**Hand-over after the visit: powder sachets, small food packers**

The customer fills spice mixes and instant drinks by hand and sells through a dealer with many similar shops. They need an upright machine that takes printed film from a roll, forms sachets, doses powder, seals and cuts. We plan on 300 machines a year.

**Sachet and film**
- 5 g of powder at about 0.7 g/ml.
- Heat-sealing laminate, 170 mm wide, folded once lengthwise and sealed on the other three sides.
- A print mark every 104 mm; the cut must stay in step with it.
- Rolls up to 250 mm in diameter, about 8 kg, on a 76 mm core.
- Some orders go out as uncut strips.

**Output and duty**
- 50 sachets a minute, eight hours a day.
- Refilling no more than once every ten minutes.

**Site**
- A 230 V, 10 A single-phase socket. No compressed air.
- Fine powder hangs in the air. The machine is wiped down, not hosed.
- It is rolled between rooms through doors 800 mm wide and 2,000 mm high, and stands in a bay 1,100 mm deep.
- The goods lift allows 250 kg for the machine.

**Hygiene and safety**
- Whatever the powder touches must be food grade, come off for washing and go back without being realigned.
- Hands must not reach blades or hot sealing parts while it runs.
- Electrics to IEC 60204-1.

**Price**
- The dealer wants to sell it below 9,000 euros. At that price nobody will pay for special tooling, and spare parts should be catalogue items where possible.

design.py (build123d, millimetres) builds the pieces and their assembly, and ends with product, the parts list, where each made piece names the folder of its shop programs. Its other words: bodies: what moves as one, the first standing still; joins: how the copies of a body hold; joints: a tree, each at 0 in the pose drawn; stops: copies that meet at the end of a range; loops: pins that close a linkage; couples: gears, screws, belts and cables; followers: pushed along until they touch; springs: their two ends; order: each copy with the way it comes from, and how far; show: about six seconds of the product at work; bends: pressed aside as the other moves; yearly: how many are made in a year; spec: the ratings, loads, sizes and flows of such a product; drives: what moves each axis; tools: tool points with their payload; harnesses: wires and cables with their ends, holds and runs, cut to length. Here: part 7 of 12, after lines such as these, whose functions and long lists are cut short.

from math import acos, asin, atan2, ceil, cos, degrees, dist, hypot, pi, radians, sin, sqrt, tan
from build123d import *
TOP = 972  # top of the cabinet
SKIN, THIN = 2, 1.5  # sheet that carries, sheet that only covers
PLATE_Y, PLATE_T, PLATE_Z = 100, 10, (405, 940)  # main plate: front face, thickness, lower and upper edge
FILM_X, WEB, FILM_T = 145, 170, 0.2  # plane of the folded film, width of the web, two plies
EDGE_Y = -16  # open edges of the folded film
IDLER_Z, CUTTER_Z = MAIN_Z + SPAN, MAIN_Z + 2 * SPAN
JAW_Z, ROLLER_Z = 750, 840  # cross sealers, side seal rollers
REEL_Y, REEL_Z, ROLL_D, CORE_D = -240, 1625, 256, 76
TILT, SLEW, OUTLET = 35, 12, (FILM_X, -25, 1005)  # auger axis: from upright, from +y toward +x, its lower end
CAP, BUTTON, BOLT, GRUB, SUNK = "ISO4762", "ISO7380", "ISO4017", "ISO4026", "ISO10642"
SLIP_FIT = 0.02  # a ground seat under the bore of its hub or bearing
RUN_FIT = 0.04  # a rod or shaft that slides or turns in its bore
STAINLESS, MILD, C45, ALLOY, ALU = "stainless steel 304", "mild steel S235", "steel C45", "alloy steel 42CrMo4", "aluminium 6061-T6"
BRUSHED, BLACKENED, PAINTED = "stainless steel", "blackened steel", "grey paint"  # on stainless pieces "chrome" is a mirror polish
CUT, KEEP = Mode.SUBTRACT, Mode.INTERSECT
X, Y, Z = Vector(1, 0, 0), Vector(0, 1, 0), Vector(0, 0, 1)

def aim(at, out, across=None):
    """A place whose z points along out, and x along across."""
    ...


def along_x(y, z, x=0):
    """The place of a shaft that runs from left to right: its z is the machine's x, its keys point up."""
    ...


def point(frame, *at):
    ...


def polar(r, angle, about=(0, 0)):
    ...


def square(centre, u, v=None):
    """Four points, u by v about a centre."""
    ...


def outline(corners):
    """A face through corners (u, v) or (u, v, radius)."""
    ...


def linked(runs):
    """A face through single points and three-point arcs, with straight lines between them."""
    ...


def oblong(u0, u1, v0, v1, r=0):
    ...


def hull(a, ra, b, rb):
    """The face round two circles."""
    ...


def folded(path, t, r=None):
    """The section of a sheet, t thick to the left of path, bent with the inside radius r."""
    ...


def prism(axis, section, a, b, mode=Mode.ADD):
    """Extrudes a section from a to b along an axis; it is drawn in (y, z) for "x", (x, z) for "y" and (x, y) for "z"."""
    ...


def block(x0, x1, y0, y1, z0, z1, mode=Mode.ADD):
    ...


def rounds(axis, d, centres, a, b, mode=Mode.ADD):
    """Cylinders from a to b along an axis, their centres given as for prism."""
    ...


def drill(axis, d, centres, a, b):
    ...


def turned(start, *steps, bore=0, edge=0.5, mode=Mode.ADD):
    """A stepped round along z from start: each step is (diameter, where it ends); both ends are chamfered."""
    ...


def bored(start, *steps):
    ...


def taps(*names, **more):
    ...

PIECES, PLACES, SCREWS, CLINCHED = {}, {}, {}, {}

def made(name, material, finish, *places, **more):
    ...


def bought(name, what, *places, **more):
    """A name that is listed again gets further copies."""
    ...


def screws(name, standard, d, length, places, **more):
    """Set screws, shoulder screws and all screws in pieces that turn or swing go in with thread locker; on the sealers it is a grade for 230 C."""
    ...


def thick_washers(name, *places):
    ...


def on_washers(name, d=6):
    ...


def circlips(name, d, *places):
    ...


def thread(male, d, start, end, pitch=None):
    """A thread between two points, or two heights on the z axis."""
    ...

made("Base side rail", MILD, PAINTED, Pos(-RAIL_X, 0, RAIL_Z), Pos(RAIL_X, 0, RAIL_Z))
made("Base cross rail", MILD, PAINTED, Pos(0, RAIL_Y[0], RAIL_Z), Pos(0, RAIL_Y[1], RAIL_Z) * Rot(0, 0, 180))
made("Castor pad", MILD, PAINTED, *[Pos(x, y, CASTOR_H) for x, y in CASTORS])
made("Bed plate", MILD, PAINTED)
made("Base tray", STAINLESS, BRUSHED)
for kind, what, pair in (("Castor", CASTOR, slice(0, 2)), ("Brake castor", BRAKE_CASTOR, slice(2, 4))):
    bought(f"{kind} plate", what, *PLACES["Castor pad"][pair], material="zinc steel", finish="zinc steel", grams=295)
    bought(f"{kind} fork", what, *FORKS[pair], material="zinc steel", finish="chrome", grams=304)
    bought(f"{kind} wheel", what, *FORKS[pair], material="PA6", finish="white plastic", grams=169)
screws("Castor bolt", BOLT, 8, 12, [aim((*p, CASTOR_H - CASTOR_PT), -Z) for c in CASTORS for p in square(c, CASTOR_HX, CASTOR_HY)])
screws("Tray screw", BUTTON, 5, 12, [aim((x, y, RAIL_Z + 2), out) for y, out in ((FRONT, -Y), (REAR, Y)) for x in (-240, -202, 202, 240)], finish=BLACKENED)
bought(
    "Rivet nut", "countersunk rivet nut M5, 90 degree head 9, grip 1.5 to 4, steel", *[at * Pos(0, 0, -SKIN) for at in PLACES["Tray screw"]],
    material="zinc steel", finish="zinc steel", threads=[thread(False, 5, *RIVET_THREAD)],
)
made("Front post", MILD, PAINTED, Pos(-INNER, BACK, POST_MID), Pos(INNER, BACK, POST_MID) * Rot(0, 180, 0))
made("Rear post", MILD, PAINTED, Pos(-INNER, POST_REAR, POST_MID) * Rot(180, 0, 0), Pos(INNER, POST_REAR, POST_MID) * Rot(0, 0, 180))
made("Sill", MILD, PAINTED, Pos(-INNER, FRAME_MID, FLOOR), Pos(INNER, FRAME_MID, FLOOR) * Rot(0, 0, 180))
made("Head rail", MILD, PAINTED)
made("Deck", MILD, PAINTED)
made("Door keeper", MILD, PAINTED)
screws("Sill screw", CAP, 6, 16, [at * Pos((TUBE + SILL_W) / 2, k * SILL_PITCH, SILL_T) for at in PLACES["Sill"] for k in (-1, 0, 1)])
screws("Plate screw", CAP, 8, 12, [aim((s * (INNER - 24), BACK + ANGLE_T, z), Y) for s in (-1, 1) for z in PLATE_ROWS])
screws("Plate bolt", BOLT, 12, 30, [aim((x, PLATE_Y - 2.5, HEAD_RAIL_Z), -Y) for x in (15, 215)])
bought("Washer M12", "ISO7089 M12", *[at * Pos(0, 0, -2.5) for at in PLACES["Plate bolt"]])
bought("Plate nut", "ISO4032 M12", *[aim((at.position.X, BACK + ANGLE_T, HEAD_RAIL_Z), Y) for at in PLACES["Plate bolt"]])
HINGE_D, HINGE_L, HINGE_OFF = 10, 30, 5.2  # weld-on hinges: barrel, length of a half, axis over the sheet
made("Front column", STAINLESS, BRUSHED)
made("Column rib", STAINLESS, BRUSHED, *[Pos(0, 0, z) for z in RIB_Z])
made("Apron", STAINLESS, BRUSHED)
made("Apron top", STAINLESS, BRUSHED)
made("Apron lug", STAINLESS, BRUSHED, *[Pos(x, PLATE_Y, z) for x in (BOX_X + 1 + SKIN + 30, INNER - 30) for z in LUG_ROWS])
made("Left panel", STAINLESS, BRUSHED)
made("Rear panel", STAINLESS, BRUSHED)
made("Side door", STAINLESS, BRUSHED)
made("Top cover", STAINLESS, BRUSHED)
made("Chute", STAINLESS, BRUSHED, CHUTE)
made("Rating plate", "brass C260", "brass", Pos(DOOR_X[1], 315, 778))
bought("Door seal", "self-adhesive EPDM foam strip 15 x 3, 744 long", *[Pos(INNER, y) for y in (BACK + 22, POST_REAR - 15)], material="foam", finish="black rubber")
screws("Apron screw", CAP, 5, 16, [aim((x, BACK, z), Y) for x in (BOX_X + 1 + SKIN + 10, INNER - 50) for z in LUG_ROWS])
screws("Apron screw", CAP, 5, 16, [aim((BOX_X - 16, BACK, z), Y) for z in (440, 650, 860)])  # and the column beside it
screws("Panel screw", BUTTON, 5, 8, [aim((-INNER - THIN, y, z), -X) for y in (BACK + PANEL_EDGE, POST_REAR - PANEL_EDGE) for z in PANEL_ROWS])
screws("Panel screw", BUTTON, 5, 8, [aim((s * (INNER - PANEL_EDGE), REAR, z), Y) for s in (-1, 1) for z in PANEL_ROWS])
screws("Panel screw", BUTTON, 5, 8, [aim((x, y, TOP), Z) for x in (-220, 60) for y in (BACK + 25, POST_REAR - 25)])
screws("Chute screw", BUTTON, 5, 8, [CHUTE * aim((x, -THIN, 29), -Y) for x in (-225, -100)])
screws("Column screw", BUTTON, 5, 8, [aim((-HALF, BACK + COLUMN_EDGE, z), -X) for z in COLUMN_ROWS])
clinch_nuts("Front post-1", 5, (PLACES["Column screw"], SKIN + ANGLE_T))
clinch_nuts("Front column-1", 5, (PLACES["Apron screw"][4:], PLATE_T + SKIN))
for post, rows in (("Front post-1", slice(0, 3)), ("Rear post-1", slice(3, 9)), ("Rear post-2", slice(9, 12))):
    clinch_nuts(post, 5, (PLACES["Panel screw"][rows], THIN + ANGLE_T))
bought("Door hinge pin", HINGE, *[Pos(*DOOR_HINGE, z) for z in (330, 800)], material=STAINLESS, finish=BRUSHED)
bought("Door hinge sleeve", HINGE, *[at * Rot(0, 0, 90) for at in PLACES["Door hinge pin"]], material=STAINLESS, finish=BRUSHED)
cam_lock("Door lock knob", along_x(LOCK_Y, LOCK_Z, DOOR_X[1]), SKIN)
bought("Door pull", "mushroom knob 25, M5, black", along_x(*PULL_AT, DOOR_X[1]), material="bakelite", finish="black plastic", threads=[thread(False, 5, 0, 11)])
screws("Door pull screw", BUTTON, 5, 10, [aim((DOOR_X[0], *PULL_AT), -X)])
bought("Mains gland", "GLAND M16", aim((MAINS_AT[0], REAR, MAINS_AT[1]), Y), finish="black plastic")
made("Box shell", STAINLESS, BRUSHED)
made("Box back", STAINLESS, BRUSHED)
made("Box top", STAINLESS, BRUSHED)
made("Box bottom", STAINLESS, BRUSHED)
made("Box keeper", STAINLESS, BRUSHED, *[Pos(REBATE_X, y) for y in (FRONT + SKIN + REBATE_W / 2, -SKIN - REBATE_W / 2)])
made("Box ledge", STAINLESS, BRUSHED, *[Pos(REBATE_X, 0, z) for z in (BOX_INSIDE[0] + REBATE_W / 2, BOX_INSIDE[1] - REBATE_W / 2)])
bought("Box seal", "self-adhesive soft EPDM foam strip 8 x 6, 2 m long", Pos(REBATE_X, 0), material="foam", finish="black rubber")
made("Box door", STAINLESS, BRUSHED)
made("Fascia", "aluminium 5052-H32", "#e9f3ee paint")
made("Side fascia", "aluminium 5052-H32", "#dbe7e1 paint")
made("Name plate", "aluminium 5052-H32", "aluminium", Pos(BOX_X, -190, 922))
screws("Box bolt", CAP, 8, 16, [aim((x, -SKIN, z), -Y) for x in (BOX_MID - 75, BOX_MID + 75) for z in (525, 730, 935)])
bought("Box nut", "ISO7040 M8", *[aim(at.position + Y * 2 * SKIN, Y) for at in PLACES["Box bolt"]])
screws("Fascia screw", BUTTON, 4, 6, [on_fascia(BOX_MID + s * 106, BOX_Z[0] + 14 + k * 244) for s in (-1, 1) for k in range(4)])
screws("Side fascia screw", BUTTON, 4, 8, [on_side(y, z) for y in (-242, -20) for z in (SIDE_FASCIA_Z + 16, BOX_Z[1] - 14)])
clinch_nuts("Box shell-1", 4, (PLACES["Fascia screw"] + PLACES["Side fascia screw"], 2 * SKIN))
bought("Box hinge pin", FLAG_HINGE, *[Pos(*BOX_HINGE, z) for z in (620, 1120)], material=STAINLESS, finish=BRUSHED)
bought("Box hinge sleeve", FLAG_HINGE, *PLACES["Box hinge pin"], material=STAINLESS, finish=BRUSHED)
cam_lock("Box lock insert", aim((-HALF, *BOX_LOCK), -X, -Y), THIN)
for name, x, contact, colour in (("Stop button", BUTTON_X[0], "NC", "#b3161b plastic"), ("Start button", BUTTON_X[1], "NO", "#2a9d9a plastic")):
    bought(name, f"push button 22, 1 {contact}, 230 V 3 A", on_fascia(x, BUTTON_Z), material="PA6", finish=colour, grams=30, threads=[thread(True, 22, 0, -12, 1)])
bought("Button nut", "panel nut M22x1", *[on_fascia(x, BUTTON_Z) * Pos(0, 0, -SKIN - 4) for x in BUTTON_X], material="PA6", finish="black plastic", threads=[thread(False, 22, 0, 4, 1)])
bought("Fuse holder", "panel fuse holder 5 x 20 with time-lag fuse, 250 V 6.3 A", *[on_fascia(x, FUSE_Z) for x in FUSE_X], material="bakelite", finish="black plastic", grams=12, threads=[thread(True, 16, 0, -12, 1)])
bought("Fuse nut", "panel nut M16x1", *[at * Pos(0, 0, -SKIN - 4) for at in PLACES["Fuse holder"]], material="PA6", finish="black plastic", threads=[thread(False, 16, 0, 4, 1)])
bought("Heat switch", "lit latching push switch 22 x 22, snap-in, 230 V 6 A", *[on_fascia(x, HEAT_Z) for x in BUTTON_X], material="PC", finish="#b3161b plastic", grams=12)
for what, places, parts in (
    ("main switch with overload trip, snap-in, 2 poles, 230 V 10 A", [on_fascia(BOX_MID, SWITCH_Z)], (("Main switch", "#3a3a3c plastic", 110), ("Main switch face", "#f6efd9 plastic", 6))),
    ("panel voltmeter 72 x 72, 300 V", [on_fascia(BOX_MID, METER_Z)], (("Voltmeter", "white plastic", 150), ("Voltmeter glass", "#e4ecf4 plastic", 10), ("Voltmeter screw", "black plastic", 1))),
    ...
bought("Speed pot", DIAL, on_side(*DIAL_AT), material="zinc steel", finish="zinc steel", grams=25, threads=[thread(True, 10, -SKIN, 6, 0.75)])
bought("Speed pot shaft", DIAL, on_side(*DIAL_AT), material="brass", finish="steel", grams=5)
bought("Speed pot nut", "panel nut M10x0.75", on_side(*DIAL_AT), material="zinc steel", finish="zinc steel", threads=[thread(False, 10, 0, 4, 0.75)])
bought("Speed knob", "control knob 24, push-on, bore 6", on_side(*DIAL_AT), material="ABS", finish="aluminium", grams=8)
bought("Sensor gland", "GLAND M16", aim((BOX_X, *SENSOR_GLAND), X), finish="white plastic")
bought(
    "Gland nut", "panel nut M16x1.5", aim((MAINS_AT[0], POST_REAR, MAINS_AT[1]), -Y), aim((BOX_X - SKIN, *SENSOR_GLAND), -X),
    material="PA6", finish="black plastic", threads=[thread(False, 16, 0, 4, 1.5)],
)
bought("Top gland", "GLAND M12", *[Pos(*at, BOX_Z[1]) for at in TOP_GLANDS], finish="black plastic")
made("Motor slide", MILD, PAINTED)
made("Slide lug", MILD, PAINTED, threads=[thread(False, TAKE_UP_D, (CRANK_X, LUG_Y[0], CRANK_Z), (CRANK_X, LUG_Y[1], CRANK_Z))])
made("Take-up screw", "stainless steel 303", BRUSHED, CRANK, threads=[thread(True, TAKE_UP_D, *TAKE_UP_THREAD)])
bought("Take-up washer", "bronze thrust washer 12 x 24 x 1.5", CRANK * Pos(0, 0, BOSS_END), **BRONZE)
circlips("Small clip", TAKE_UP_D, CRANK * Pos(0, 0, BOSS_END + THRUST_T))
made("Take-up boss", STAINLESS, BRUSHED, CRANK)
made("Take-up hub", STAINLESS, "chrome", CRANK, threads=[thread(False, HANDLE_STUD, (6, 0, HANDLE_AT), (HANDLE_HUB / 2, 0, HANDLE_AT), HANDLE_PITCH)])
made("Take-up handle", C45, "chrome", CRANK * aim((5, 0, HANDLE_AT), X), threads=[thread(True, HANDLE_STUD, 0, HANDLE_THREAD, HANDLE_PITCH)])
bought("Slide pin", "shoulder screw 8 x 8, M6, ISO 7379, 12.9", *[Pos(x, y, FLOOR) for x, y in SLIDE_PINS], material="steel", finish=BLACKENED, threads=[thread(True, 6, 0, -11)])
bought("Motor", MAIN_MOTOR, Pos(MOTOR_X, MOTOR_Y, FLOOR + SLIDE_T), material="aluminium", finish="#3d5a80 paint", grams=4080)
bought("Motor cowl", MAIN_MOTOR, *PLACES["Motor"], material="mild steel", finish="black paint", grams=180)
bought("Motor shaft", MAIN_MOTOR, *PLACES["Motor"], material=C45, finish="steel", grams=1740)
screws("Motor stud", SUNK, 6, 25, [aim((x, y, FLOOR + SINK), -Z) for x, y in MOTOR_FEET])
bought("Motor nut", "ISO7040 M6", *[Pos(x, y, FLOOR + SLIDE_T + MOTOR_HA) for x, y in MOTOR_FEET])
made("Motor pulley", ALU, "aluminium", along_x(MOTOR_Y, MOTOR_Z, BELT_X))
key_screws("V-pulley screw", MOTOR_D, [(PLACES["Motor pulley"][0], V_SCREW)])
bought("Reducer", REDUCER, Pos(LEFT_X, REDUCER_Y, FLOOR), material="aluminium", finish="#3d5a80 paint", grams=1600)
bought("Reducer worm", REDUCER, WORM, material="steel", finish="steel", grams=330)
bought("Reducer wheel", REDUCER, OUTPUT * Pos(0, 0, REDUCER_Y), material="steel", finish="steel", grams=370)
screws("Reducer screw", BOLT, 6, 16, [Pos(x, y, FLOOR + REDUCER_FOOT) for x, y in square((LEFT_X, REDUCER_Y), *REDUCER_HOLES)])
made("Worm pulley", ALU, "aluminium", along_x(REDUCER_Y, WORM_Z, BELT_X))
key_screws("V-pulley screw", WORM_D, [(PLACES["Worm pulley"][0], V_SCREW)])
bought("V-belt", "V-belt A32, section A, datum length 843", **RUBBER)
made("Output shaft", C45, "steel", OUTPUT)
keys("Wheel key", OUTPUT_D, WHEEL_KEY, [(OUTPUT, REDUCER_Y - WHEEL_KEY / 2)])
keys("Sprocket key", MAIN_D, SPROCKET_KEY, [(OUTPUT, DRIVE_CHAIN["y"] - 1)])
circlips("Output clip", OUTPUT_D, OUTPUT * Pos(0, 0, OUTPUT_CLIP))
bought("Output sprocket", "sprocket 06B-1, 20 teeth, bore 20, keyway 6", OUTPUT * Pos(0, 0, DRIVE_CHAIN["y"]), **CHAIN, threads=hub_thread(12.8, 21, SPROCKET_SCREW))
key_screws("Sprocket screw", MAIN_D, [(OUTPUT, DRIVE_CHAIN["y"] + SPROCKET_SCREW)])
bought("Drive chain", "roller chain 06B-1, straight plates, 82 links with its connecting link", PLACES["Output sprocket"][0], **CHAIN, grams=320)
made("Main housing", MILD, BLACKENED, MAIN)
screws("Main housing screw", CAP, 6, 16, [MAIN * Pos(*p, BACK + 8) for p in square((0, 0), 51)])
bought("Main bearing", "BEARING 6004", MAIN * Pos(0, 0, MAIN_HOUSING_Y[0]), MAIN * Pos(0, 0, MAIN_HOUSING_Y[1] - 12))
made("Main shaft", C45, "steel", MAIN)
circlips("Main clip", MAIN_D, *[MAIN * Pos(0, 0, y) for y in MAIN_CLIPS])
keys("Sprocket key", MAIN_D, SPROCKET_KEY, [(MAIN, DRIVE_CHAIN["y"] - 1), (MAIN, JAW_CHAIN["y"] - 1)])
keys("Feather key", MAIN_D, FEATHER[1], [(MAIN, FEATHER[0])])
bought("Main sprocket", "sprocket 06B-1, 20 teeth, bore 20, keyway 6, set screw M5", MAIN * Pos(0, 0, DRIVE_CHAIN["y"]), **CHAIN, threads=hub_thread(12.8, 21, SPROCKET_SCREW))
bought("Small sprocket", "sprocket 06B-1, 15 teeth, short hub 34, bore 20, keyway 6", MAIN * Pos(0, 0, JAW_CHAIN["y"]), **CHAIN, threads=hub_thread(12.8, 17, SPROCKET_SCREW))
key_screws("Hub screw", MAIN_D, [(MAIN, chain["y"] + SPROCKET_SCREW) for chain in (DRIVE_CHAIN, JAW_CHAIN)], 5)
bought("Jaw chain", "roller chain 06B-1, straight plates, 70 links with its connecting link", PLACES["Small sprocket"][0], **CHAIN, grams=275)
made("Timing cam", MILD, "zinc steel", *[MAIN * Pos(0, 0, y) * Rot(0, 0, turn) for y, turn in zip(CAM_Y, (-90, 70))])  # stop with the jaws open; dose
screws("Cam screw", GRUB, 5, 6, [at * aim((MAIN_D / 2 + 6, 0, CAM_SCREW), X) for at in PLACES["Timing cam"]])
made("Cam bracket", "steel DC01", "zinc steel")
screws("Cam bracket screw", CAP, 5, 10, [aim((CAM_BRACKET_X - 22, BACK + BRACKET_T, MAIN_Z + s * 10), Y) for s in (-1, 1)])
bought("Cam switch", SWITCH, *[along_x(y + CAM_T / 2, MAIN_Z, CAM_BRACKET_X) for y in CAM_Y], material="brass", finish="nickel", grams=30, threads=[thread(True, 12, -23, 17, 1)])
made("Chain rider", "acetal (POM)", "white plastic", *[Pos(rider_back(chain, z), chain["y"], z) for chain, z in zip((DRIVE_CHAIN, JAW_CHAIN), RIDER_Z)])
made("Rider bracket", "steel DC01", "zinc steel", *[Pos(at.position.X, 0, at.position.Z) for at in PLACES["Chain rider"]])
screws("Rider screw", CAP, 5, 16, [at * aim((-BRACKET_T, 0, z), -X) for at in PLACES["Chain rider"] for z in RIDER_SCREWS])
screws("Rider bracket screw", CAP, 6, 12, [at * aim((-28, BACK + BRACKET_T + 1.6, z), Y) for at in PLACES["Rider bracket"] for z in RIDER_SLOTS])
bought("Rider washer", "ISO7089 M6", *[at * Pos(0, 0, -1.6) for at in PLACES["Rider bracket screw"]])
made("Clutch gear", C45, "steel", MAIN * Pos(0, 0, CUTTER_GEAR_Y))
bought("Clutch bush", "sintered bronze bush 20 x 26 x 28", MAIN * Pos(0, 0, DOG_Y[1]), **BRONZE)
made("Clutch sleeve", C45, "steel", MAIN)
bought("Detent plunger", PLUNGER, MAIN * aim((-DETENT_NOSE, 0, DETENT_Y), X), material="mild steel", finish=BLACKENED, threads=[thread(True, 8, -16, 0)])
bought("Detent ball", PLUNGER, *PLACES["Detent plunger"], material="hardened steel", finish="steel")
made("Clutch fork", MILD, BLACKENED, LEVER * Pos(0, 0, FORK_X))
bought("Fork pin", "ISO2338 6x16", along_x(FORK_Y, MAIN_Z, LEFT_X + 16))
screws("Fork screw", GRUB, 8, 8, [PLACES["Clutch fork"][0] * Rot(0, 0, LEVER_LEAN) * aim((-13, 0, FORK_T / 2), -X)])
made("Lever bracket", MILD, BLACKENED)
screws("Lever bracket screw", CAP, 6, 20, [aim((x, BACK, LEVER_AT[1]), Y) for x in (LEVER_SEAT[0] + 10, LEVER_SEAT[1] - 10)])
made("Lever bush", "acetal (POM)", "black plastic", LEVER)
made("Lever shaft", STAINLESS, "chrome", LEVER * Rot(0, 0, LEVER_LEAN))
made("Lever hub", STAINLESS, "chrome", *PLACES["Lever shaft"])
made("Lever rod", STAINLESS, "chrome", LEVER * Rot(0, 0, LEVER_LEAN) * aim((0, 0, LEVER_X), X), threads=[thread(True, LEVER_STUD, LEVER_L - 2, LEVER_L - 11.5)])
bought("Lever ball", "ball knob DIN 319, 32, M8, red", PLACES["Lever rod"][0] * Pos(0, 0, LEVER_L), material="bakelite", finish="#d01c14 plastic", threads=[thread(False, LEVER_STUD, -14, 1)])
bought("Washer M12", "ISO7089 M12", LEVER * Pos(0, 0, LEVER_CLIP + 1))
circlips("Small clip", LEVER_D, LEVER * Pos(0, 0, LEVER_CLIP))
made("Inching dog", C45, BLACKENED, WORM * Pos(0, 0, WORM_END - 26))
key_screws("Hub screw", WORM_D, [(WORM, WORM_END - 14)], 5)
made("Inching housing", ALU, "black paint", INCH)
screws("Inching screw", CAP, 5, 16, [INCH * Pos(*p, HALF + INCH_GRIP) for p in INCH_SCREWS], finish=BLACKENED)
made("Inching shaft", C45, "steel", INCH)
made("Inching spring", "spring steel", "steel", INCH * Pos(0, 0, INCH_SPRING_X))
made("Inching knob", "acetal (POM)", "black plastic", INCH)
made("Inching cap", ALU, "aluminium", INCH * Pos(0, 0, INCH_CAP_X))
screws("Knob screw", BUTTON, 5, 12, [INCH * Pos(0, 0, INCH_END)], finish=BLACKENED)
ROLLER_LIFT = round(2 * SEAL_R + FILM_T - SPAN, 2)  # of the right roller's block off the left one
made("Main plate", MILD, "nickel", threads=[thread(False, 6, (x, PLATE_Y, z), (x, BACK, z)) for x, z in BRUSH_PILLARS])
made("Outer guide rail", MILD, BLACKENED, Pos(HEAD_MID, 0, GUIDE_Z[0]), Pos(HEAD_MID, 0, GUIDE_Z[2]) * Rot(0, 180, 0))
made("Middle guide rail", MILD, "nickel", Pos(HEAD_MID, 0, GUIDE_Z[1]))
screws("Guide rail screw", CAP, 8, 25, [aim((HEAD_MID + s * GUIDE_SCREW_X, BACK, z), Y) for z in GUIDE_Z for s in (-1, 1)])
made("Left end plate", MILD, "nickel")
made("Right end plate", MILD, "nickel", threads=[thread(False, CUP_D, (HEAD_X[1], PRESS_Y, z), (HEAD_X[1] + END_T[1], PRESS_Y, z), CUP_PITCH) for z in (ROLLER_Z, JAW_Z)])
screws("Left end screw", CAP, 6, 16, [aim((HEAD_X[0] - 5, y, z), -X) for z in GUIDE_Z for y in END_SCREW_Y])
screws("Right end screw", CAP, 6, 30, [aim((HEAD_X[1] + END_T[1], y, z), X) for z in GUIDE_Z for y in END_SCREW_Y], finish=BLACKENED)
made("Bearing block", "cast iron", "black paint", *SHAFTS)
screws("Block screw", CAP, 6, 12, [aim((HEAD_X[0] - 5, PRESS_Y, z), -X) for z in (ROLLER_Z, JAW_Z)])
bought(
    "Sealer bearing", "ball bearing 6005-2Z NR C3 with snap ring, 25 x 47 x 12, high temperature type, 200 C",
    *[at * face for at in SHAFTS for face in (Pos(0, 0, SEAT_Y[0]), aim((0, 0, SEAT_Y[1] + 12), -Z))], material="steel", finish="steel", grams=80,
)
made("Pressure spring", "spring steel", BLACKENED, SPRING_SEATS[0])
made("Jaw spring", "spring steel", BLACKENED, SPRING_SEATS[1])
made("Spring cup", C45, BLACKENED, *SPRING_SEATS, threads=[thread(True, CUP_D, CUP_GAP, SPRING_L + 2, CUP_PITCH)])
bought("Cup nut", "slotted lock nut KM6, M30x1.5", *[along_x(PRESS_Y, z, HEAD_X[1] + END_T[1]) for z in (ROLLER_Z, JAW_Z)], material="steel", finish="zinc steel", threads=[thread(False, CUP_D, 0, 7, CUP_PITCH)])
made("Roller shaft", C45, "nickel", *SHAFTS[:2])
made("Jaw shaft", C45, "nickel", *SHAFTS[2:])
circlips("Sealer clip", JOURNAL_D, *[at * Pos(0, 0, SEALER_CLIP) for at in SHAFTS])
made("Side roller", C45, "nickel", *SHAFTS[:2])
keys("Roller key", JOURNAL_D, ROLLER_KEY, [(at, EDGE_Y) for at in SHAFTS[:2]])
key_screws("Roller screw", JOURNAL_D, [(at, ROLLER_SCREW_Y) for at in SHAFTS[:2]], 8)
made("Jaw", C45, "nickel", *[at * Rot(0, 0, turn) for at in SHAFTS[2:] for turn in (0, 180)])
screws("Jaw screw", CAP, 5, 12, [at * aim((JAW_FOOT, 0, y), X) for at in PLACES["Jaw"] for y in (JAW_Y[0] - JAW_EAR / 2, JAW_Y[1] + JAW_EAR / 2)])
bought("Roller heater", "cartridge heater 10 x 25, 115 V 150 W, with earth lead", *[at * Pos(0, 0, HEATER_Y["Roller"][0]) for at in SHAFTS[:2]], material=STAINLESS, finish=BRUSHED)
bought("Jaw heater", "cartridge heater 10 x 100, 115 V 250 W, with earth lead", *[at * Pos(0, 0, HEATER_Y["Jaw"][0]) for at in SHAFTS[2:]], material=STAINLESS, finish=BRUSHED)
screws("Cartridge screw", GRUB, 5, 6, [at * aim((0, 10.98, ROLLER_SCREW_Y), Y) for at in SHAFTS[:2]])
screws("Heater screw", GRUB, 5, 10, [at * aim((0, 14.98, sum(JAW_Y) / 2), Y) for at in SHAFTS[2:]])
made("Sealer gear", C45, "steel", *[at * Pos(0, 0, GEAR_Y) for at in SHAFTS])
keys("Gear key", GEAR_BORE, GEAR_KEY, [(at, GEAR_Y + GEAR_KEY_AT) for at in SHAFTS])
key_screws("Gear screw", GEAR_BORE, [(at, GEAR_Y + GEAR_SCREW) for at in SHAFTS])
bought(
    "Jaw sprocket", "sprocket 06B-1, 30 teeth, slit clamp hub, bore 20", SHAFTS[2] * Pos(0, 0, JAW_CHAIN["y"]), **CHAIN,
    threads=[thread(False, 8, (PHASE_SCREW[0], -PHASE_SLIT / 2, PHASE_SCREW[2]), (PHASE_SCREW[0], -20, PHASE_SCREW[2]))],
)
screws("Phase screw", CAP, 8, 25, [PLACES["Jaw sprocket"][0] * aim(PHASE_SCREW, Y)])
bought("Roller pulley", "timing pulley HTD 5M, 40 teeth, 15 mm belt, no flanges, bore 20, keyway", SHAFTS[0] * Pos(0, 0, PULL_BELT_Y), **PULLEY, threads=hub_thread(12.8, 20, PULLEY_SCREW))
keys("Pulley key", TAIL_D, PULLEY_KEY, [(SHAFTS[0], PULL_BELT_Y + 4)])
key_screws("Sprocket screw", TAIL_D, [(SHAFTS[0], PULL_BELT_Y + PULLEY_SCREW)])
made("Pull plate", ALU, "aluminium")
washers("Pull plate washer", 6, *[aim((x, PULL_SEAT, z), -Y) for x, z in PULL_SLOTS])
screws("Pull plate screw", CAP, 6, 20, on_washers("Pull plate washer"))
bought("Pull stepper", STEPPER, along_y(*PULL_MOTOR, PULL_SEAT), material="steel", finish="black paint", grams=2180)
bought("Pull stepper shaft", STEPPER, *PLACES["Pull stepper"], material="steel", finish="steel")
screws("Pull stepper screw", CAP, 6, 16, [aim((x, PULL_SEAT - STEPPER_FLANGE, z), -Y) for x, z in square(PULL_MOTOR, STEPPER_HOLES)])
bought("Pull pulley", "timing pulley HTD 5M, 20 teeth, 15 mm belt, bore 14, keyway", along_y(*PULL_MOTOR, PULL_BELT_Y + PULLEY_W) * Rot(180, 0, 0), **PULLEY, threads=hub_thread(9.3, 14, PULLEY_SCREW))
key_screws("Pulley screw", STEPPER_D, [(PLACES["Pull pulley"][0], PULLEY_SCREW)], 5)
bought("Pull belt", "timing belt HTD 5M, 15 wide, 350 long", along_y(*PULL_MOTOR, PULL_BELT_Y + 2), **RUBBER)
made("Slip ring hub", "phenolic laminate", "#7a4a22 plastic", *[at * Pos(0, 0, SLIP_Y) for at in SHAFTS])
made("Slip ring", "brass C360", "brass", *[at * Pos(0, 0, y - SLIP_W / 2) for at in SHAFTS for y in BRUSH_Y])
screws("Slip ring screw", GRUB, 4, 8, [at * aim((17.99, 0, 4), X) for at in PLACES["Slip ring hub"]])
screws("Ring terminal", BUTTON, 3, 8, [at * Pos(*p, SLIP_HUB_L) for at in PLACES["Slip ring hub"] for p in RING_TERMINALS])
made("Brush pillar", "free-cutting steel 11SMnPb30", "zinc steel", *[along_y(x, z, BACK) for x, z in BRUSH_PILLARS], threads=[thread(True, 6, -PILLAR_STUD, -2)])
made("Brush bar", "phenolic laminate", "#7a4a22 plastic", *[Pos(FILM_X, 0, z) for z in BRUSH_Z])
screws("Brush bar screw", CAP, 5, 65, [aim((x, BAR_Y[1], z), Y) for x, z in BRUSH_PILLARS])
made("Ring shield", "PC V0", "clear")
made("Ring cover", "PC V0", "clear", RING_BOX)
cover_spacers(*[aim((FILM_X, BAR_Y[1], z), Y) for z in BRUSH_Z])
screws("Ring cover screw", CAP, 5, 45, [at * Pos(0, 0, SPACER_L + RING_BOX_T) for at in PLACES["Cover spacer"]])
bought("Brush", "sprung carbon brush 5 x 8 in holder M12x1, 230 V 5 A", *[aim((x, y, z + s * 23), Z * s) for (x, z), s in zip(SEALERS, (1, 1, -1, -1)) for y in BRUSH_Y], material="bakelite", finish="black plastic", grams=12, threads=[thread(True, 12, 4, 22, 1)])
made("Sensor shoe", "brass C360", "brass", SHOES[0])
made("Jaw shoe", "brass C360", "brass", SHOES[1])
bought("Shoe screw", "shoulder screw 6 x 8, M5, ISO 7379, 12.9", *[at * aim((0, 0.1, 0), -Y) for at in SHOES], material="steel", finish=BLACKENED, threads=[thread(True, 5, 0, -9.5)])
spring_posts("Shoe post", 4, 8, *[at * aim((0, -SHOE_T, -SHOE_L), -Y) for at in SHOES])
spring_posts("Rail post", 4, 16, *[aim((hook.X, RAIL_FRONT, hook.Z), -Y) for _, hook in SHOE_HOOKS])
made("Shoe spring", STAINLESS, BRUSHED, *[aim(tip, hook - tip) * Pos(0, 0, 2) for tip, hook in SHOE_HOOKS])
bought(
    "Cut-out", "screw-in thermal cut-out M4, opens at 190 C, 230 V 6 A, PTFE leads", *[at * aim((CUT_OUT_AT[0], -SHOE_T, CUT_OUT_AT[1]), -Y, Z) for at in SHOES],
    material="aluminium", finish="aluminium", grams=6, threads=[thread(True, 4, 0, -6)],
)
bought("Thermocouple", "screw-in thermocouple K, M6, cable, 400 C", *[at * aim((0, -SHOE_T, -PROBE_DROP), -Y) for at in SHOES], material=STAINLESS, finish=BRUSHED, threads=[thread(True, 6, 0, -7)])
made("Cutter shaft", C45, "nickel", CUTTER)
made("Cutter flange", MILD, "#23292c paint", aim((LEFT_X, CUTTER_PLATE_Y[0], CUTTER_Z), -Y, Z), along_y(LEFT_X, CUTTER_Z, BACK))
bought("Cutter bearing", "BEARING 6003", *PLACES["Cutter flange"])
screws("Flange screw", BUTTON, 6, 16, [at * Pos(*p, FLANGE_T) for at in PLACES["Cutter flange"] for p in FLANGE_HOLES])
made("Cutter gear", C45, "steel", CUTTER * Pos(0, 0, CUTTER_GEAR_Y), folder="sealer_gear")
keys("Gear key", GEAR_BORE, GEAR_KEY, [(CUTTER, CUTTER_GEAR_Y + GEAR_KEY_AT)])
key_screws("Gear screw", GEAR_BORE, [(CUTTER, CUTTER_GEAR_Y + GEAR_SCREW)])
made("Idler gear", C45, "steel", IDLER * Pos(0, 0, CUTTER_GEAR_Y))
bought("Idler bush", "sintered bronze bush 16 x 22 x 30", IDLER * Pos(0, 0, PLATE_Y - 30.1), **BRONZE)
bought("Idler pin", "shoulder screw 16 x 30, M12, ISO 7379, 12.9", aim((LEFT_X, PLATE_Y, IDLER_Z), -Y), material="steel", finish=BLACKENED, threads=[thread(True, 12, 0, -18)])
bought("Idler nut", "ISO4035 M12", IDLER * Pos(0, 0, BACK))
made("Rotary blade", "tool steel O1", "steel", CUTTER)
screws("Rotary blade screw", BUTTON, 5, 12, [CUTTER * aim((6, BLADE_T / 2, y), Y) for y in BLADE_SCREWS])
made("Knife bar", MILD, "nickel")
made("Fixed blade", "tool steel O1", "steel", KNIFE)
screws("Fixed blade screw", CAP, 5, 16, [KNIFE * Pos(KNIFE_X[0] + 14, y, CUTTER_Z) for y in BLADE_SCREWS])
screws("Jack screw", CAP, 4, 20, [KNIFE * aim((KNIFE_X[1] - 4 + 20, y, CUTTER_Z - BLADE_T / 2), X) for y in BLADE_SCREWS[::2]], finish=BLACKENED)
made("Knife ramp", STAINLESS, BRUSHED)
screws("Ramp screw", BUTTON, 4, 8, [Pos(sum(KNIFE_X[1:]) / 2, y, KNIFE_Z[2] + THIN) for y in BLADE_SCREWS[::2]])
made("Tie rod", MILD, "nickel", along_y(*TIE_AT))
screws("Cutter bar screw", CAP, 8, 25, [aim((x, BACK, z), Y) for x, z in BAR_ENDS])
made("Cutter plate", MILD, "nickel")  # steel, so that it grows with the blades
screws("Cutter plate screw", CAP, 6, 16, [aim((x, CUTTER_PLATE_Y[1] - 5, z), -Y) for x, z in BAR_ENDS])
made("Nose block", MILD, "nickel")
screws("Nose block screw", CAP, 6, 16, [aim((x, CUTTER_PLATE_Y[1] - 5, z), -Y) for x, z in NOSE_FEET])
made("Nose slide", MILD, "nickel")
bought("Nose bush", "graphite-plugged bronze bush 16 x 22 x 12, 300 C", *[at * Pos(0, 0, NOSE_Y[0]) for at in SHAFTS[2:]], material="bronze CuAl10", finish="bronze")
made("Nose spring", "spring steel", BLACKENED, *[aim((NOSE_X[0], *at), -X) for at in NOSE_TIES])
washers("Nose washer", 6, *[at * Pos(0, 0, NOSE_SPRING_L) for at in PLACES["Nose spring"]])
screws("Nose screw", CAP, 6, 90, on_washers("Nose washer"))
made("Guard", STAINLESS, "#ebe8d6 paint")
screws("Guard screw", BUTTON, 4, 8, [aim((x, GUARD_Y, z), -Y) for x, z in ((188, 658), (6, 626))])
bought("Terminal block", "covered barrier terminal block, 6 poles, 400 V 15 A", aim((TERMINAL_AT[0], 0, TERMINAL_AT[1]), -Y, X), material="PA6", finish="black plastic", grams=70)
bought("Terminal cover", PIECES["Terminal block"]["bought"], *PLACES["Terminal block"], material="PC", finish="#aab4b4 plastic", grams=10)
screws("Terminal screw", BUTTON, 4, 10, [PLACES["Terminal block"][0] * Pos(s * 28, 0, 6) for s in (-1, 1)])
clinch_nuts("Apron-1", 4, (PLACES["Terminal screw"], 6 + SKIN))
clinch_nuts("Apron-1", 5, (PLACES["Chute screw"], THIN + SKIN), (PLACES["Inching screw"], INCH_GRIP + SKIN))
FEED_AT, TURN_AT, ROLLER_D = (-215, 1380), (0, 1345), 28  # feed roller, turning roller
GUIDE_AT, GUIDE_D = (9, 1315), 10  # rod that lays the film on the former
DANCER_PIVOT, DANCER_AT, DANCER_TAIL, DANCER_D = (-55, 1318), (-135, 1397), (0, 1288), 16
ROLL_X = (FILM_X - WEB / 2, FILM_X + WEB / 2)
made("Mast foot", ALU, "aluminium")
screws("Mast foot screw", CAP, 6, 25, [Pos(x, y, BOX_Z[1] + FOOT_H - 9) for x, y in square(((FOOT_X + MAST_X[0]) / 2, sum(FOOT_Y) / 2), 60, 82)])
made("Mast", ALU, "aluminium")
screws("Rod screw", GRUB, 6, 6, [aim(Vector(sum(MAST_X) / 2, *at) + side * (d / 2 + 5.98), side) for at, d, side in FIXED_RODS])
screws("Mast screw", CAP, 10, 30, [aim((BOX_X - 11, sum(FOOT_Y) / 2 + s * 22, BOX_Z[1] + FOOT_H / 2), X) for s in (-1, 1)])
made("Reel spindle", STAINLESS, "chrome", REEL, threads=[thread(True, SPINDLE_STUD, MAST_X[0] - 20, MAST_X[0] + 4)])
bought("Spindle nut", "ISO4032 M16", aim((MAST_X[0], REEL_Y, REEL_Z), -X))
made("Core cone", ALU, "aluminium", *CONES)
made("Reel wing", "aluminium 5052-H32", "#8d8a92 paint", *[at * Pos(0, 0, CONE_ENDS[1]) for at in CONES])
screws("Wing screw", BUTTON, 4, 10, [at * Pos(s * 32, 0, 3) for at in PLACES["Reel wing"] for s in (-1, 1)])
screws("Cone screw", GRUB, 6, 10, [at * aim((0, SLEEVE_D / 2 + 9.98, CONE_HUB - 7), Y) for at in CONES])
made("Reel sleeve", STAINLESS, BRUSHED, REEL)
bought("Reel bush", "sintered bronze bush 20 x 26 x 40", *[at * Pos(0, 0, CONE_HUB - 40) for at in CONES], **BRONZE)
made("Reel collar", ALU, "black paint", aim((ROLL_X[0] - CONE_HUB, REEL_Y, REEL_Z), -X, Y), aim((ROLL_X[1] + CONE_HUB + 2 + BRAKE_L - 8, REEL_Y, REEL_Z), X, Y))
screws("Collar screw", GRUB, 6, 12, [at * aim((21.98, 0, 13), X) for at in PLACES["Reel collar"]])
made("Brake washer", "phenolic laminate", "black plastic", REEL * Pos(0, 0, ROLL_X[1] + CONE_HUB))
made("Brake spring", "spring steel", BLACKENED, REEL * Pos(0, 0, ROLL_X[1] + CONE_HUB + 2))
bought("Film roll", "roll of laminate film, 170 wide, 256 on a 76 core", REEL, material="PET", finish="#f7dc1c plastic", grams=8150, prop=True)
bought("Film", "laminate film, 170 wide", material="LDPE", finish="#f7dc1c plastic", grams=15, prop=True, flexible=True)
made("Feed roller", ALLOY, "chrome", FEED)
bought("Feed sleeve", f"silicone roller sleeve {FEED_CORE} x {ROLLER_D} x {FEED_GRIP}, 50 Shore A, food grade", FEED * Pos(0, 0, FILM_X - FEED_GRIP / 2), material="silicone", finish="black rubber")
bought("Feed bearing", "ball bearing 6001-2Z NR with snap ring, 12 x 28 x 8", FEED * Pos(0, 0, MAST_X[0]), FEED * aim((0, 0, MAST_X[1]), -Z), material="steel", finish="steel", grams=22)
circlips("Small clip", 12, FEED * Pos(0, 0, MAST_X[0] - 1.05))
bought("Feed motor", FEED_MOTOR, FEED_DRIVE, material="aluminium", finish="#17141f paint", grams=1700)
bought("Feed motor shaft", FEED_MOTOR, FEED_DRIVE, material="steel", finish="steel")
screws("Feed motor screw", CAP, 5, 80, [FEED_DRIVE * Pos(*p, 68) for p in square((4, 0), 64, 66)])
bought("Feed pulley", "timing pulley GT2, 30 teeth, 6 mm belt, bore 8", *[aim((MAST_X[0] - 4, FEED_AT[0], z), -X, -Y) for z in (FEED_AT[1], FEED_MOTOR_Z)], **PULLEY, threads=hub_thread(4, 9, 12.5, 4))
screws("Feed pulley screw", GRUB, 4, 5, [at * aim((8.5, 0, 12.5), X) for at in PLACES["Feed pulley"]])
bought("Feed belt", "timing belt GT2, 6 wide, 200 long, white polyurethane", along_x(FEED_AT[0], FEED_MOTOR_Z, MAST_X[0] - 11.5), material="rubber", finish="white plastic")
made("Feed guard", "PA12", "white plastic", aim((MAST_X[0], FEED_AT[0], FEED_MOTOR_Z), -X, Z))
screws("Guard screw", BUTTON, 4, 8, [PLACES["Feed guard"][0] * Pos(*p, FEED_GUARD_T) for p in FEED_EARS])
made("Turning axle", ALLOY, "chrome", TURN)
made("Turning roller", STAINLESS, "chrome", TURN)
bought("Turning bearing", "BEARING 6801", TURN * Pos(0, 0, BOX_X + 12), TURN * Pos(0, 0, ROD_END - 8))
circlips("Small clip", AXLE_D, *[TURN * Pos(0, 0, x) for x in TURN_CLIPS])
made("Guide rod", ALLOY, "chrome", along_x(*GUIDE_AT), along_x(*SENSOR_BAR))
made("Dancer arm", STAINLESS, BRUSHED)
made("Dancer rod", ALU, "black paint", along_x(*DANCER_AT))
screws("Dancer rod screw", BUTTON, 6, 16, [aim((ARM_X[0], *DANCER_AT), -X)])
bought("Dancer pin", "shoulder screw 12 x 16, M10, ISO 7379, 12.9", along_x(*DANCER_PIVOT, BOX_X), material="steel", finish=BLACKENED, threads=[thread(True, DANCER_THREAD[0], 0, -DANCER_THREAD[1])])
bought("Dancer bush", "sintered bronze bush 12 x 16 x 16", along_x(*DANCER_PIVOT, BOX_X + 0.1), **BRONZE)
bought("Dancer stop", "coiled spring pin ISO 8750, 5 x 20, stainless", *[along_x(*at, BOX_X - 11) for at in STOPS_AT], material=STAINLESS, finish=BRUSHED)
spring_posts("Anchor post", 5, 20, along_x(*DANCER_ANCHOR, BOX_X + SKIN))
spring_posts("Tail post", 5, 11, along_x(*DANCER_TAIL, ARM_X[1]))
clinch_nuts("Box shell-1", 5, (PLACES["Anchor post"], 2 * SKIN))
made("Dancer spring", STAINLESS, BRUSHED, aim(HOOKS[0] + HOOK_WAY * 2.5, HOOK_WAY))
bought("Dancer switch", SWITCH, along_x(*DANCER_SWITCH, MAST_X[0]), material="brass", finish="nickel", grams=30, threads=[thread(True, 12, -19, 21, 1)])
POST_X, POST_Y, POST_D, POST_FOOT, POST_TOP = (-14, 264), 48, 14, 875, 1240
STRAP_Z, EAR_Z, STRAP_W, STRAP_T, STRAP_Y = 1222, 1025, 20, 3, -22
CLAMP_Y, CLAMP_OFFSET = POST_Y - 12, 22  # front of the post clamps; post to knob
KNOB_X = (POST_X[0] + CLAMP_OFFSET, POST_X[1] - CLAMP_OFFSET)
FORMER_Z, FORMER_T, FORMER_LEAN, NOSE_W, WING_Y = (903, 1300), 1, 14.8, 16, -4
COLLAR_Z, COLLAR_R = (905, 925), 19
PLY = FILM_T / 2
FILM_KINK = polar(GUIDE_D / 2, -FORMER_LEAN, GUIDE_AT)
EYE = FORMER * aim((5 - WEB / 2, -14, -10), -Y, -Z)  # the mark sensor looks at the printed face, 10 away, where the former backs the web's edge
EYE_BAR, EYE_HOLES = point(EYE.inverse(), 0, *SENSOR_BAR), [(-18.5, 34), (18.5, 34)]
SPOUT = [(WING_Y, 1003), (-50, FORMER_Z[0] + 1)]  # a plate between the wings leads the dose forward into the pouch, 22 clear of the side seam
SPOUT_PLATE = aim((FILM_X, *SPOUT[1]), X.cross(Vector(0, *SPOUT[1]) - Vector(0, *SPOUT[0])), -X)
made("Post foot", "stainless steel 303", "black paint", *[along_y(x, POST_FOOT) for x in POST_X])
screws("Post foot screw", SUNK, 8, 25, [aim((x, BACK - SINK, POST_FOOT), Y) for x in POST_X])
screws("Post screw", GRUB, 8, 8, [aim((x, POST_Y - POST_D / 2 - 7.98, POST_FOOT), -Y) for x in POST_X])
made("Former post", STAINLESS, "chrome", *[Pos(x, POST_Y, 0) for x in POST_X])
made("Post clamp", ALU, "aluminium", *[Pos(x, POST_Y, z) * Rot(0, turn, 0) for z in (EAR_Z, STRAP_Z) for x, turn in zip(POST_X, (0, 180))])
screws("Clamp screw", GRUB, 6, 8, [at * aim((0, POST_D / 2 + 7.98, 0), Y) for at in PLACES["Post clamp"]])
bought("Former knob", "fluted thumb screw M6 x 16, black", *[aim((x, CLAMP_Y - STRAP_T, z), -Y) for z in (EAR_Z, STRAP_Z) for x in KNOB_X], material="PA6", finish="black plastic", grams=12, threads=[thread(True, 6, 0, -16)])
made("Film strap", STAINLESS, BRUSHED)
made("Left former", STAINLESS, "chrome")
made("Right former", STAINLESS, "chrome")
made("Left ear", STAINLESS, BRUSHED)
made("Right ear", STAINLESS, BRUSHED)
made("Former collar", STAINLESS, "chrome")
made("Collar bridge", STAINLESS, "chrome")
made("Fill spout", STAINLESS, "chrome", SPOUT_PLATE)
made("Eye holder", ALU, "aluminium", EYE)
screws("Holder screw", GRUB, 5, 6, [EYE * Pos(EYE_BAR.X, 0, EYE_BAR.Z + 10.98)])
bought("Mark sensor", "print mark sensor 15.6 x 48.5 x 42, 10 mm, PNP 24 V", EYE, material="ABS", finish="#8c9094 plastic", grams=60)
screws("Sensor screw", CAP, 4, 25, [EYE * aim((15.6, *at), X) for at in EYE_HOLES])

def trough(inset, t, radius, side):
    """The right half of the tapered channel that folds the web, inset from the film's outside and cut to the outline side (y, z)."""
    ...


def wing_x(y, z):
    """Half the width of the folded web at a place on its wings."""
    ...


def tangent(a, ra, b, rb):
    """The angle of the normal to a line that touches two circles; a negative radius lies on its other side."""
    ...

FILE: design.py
def make_film():
    wheels = [((REEL_Y, REEL_Z), ROLL_D / 2), (FEED_AT, ROLLER_D / 2), (DANCER_AT, -DANCER_D / 2 - FILM_T), (TURN_AT, -ROLLER_D / 2 - FILM_T), (GUIDE_AT, -GUIDE_D / 2 - FILM_T)]
    turns = [tangent(*a, *b) for a, b in zip(wheels, wheels[1:])]
    turns = [turns[0] - 30, *turns, 180 - FORMER_LEAN]
    sides = []
    for out in (0, FILM_T):
        runs = []
        for (centre, r), a, b in zip(wheels, turns, turns[1:]):
            wrap = (b - a) % 360 if r > 0 else -((a - b) % 360)
            runs.append([polar(r + out, a + wrap * k / 2, centre) for k in range(3)])
        sides.append(runs + [[polar(3, -90 - FORMER_LEAN, runs[-1][-1])]])
    fold, flat, nip = EDGE_Y - WEB / 2, ROLLER_Z + 12, FILM_X + ROLLER_LIFT / 2
    with BuildPart() as film:
        prism("x", linked(sides[0] + [run[::-1] for run in sides[1][::-1]]), *ROLL_X)
        half = trough(0, FILM_T, 4.1, [(-120, FORMER_Z[0] - 2), (EDGE_Y, FORMER_Z[0] - 2), (WING_Y - 2, 1100), (FILM_KINK[0] + 3, FILM_KINK[1] - 1), (-120, FILM_KINK[1] - 1)])
        add(half.fuse(half.mirror(Plane.YZ.offset(FILM_X))))
        sections = ((FILM_X, FORMER_Z[0] - 1, 8.2, 4.5, fold + 5), (nip, flat, PLY, PLY, fold))
        loft([Plane.XY.offset(z) * outline([(x - a, y), (x + a, y), (x + b, EDGE_Y), (x - b, EDGE_Y)]) for x, z, a, b, y in sections], ruled=True)
        block(nip - PLY, nip + PLY, fold, EDGE_Y, CUTTER_Z, flat)
    return film.part


def make_post_foot():
    with BuildPart() as foot:
        turned(POST_Y - 20, (26, PLATE_Y), edge=1)
        taps("Post foot screw", frame=PLACES["Post foot"][0])
        drill("x", POST_D, [(0, POST_Y)], -14, 14)
        bored(POST_Y - 20, (8, POST_Y))
    return foot.part


def make_former_post():
    with BuildPart() as post:
        turned(POST_FOOT - 15, (POST_D - RUN_FIT, POST_TOP), edge=1)
    return post.part


def make_post_clamp():
    with BuildPart() as clamp:
        prism("z", oblong(-13, CLAMP_OFFSET + 10, CLAMP_Y - POST_Y, 16, 2), -12, 12)
        drill("z", POST_D, [(0, 0)], -12, 12)
        drill("y", 6, [(0, 0)], 0, 16)
        drill("y", 6, [(CLAMP_OFFSET, 0)], CLAMP_Y - POST_Y, 16)
    return clamp.part


def knob_slot(x, z):
    prism("y", hull((x - 3, z), 3.3, (x + 3, z), 3.3), CLAMP_Y - STRAP_T, CLAMP_Y, CUT)


def make_film_strap():
    left, right, rear = FILM_X - 80, FILM_X + 80, CLAMP_Y - STRAP_T
    with BuildPart() as strap:
        path = [(KNOB_X[0] - 14, rear), (left, rear), (left, STRAP_Y), (right, STRAP_Y), (right, rear), (KNOB_X[1] + 14, rear)]
        prism("z", folded(path, STRAP_T, 4), STRAP_Z - STRAP_W / 2, STRAP_Z + STRAP_W / 2)
        for x in KNOB_X:
            knob_slot(x, STRAP_Z)
    return strap.part


def make_ear(side):
    knob = KNOB_X[side > 0]
    with BuildPart() as ear:
        inner = FILM_X + side * (wing_x(CLAMP_Y - STRAP_T, EAR_Z) - 5)
        prism("y", oblong(knob + side * 14, inner, EAR_Z - STRAP_W / 2, EAR_Z + STRAP_W / 2, 1), CLAMP_Y - STRAP_T, CLAMP_Y)
        knob_slot(knob, EAR_Z)
    return ear.part


def make_left_ear():
    return make_ear(-1)


def make_right_ear():
    return make_ear(1)


def make_former_collar():
    with BuildPart() as collar:
        prism("z", folded([(FILM_X - COLLAR_R, WING_Y), (FILM_X - COLLAR_R, -104), (FILM_X + COLLAR_R, -104), (FILM_X + COLLAR_R, WING_Y)], FORMER_T, 12), *COLLAR_Z)
    return collar.part


def make_collar_bridge():
    with BuildPart() as bridge:
        block(FILM_X - COLLAR_R - 3, FILM_X + COLLAR_R + 3, WING_Y, WING_Y + SKIN, *COLLAR_Z)
    return bridge.part


def make_fill_spout():
    length = dist(*SPOUT)
    under = [point(SPOUT_PLATE, 0, v, FORMER_T) for v in (0, length)]
    low, top = (wing_x(p.Y, p.Z) - FORMER_T - 0.35 for p in under)
    with BuildPart() as plate:
        prism("z", [(-low, 0), (low, 0), (top, length), (-top, length)], 0, FORMER_T)
    return plate.part


def make_eye_holder():
    top, (z0, z1) = EYE_BAR.X - 10, (28, 53)
    with BuildPart() as holder:
        prism("z", [(0, -24), (0, 24), (-14, 24, 2), (-14, 8, 6), (top, 8, 2), (top, -8, 2), (-14, -8, 6), (-14, -24, 2)], z0, z1)
        drill("y", GUIDE_D, [(EYE_BAR.X, EYE_BAR.Z)], -24, 24)
        drill("z", 5, [(EYE_BAR.X, 0)], EYE_BAR.Z, z1)
        taps("Sensor screw", frame=EYE)
    return holder.part


def make_mark_sensor():
    with BuildPart() as sensor:
        prism("x", oblong(-24.25, 24.25, 0, 42, 3), 0, 15.6)
        rounds("z", 12, [(7.8, 8)], -4, 0)  # lens
        drill("x", 4.2, EYE_HOLES, 0, 15.6)
    return sensor.part


# ================================================================ doser: heights s run along the auger from its outlet
DOSER = Pos(*OUTLET) * Rot(0, 0, -SLEW) * Rot(-TILT, 0, 0)
BRIDGE_TURN = 22
BRIDGE = DOSER * Rot(0, 0, BRIDGE_TURN)
CONE_S, CONE_R, HOPPER_T = (135, 590), (20, 146), 1.2
THROAT_R, HOPPER_BEND = 16, 2.5  # hole in the foot of the cone, and its bend
AUGER_D, AUGER_CORE, AUGER_PITCH, FLIGHT_T, AUGER_TURNS = 19, 8, 20, 2, 8  # 4.2 ml a turn
AUGER_L, AUGER_SOCKET, AUGER_ROD_D = 210, 12, 12  # the flighted tip, its socket, and the rod in it
TUBE_D, TUBE_BORE, MOUTH_S = 25, 21, -2
NECK_MOUTH = 54  # the neck housing under its bearings: DIN 471 wants 52.6 to open the clip
TUBE_SPIGOT = NECK_MOUTH - 2 * SLIP_FIT  # the auger tube pulls out of it for cleaning
FLAP_PIVOT, FLAP_SWING, FLAP_PIN = (-20, 4), 45, (4, 20)  # the powder pushes the flap open, its weight shuts it
FLAP_D, FLAP_T, FLAP_TAIL, FLAP_LUG_T, FLAP_LUG_R = 27, 1.5, 17, 8, 4.5
NECK_S, NECK_SEATS, NECK_D, NECK_SHOULDER = (72, 127), (92, 120), 64, 49  # neck housing, its two 61808, bore of the spacer between them
SEAL_S, SEAL_CORD, SEAL_GROOVE = 112, 3, (30.1, 4)  # O-ring between the turning neck and the auger tube
RING_S, RING_R, CORD = 430, 125, 10  # round belt: plane, pitch radius on the hopper, thickness
STIR_AT, STIR_S, STIR_PULLEY_R = (52, -194), (368, 376), 40
COUNTER_AT, COUNTER_S, COUNTER_PULLEY_R, COUNTER_BUSH_L = (-170, -100), STIR_S[0] - 7.5, 50, 45  # countershaft
HANGERS = [(-163, 22), (-218, -55)]
STIR_SPAN, STIR_COVER_R = dist(COUNTER_AT, STIR_AT), COUNTER_PULLEY_R + 10  # a pan under the stir plate shuts in the first belt
STIR_LINE = aim(COUNTER_AT, Z, Vector(STIR_AT) - Vector(COUNTER_AT))
STEADY, STEADY_SPREAD, STEADY_SET = (12, 35, 15.9), 18, 2  # two track rollers take the belt's pull off the hopper's neck: size, degrees off the belt's line, travel in their slots
STEADY_R, STEADY_S = RING_R - 1 + STEADY[1] / 2, RING_S - 8
STEADY_TURNS = [degrees(atan2(COUNTER_AT[1], COUNTER_AT[0])) + s * STEADY_SPREAD for s in (-1, 1)]
SADDLE_S, SADDLE_R = (440, 448), 112
HOOD_X, HOOD_Y, HOOD_S = (COUNTER_AT[0] - 52, -70), (COUNTER_AT[1] - 52, -78, 0), (RING_S - 30, SADDLE_S[1] + THIN)  # hood over the nips of upper pulley and track rollers
BRIDGE_S = (CONE_S[1] + 4, CONE_S[1] + 14)
PILLARS, AUGER_TEETH = [(-68, 190), (68, 190)], 24  # on the bridge
AUGER_MOTOR, STOOL, STOOL_H = (0, 177.5), 90, 42
STOOL_SCREWS = square(AUGER_MOTOR, 70, 28)  # through slots in the bridge
SPINDLE_S = (BRIDGE_S[0] - 54, BRIDGE_S[0])  # housing under the bridge
ROD_TOP_S, ROD_PIN_S, ROD_PIN = SPINDLE_S[0] - 8, SPINDLE_S[0] - 18, 4  # the rod in the spindle, and its cross pin
ROD_SOCKET = 60  # reamed, for the ground rod: play and sag leave the auger 0.5 clear of its tube
STIR_D, CORD_RIM, CORD_SCREW, CORD_HUB = 14, 7, 10.5, 15  # round belts' pulleys: bore, and from the groove their face, set screw and hub
COUNTER_BORE = 20  # seat of the countershaft's bush
COLUMN, COLUMN_WALL, COLUMN_LEAN, COLUMN_FOOT_T = 80, 3, 12, 8
ARM_T, ARM_Z, NECK_FLAT = 20, (1082, 1112), NECK_D / 2 - 2  # neck arm, and the flat on the housing that it is welded to
STAND = Pos(OUTLET[0], OUTLET[1], 0) * Rot(0, 0, -SLEW)  # upright, with the auger in its plane x = 0
COLUMN_AT = (-(COLUMN + ARM_T) / 2, 335)
PEDESTAL = STAND * Pos(*COLUMN_AT, TOP + COLUMN_FOOT_T) * Rot(-COLUMN_LEAN, 0, 0)
PEDESTAL_AT = (PEDESTAL.position.X, PEDESTAL.position.Y)
STRUT_AT, STRUT_D, STRUT_LEAN = (4, 404), 12, 4
ARM_BOLTS = [(COLUMN_AT[1] + 25 + s * 20, sum(ARM_Z) / 2) for s in (-1, 1)]
# Pillars and neck housing are welded on a mandrel through both housings; spigots in the bridge and dowel tubes in the arm bring that line back after each cleaning.
DOWEL_D, ARM_DOWEL_L = 12, COLUMN + ARM_T - 2
SCRAPER_R, SCRAPER_T, SCRAPER_W, SCRAPER_SCREWS = CONE_R[1] - 10, 3, 20, (92, 114)
HATCH_Y, HATCH_X, HATCH_SWING, HATCH_GAP = -50, 85, 121.7, 0.5  # the lid's high side opens for filling, and leans on the belt cover
HATCH_HINGES = [BRIDGE * aim((s * HATCH_X, HATCH_Y, BRIDGE_S[0] + HINGE_OFF), -s * X, -s * Y) for s in (1, -1)]
TUBE_KNOB = DOSER * Rot(0, 0, 25) * aim((TUBE_SPIGOT / 2 + 10, 0, 78), X)
STIR_MOTOR = "gear motor 90, 230 V 60 W, 80 rpm, keyed shaft 14"
STIR = DOSER * aim((*STIR_AT, STIR_S[1]), -Z, -X)
COUNTER = DOSER * aim((*COUNTER_AT, COUNTER_S), -Z, -X)

made("Pedestal foot", STAINLESS, BRUSHED, STAND)
made("Pedestal", STAINLESS, "#5d6268 paint", PEDESTAL)
made("Strut", STAINLESS, "chrome", STAND * Pos(*STRUT_AT, TOP + COLUMN_FOOT_T) * Rot(0, STRUT_LEAN, 0))
made("Saddle", STAINLESS, BRUSHED, DOSER)
screws("Pedestal screw", CAP, 6, 16, [STAND * Pos(x, y, TOP + COLUMN_FOOT_T) for x, y in ((-102, 270), (-102, 400), (40, 270), (40, 400), (40, 335))], finish=BLACKENED)
made("Neck arm", STAINLESS, BRUSHED, STAND)
bought("Arm sleeve", f"dowel tube 8.5 x {DOWEL_D} h7 x {ARM_DOWEL_L}, stainless", *[STAND * along_x(*p, -ARM_T / 2 - COLUMN) for p in ARM_BOLTS], material=STAINLESS, finish=BRUSHED)
screws("Arm bolt", BOLT, 8, 120, [STAND * aim((-ARM_T / 2 - COLUMN, *p), -X) for p in ARM_BOLTS])
thick_washers("Arm washer", *[STAND * aim((ARM_T / 2, *p), X) for p in ARM_BOLTS])
bought("Arm nut", "ISO7040 M8", *on_washers("Arm washer", 8))
made("Neck housing", STAINLESS, "chrome", DOSER)
made("Neck spacer", STAINLESS, BRUSHED, DOSER)
bought("Neck bearing", "thin section ball bearing 61808-2RS, 40 x 52 x 7", *[DOSER * Pos(0, 0, s) for s in NECK_SEATS], material="steel", finish="steel", grams=33)
made("Hopper", STAINLESS, "chrome", DOSER)
made("Hopper neck", STAINLESS, "chrome", DOSER)
made("Belt ring", STAINLESS, "chrome", DOSER)
circlips("Neck clip", 40, DOSER * Pos(0, 0, NECK_SEATS[0] - 1.8))
bought("Neck seal", "ORING 25x3", DOSER * Pos(0, 0, SEAL_S), material="rubber FKM", finish="black rubber")
made("Auger tube", STAINLESS, "chrome", DOSER)
bought("Tube knob", "fluted thumb screw M6 x 10, black", TUBE_KNOB, material="PA6", finish="black plastic", grams=11, threads=[thread(True, 6, 0, -10)])
made("Stir plate", STAINLESS, BRUSHED, DOSER)
made("Hanger", STAINLESS, BRUSHED, *[DOSER * Pos(*p, STIR_S[1]) for p in HANGERS])
bought("Stir motor", STIR_MOTOR, STIR, material="aluminium", finish="#0c0b12 paint", grams=3900)
bought("Stir motor shaft", STIR_MOTOR, STIR, material="steel", finish="steel")
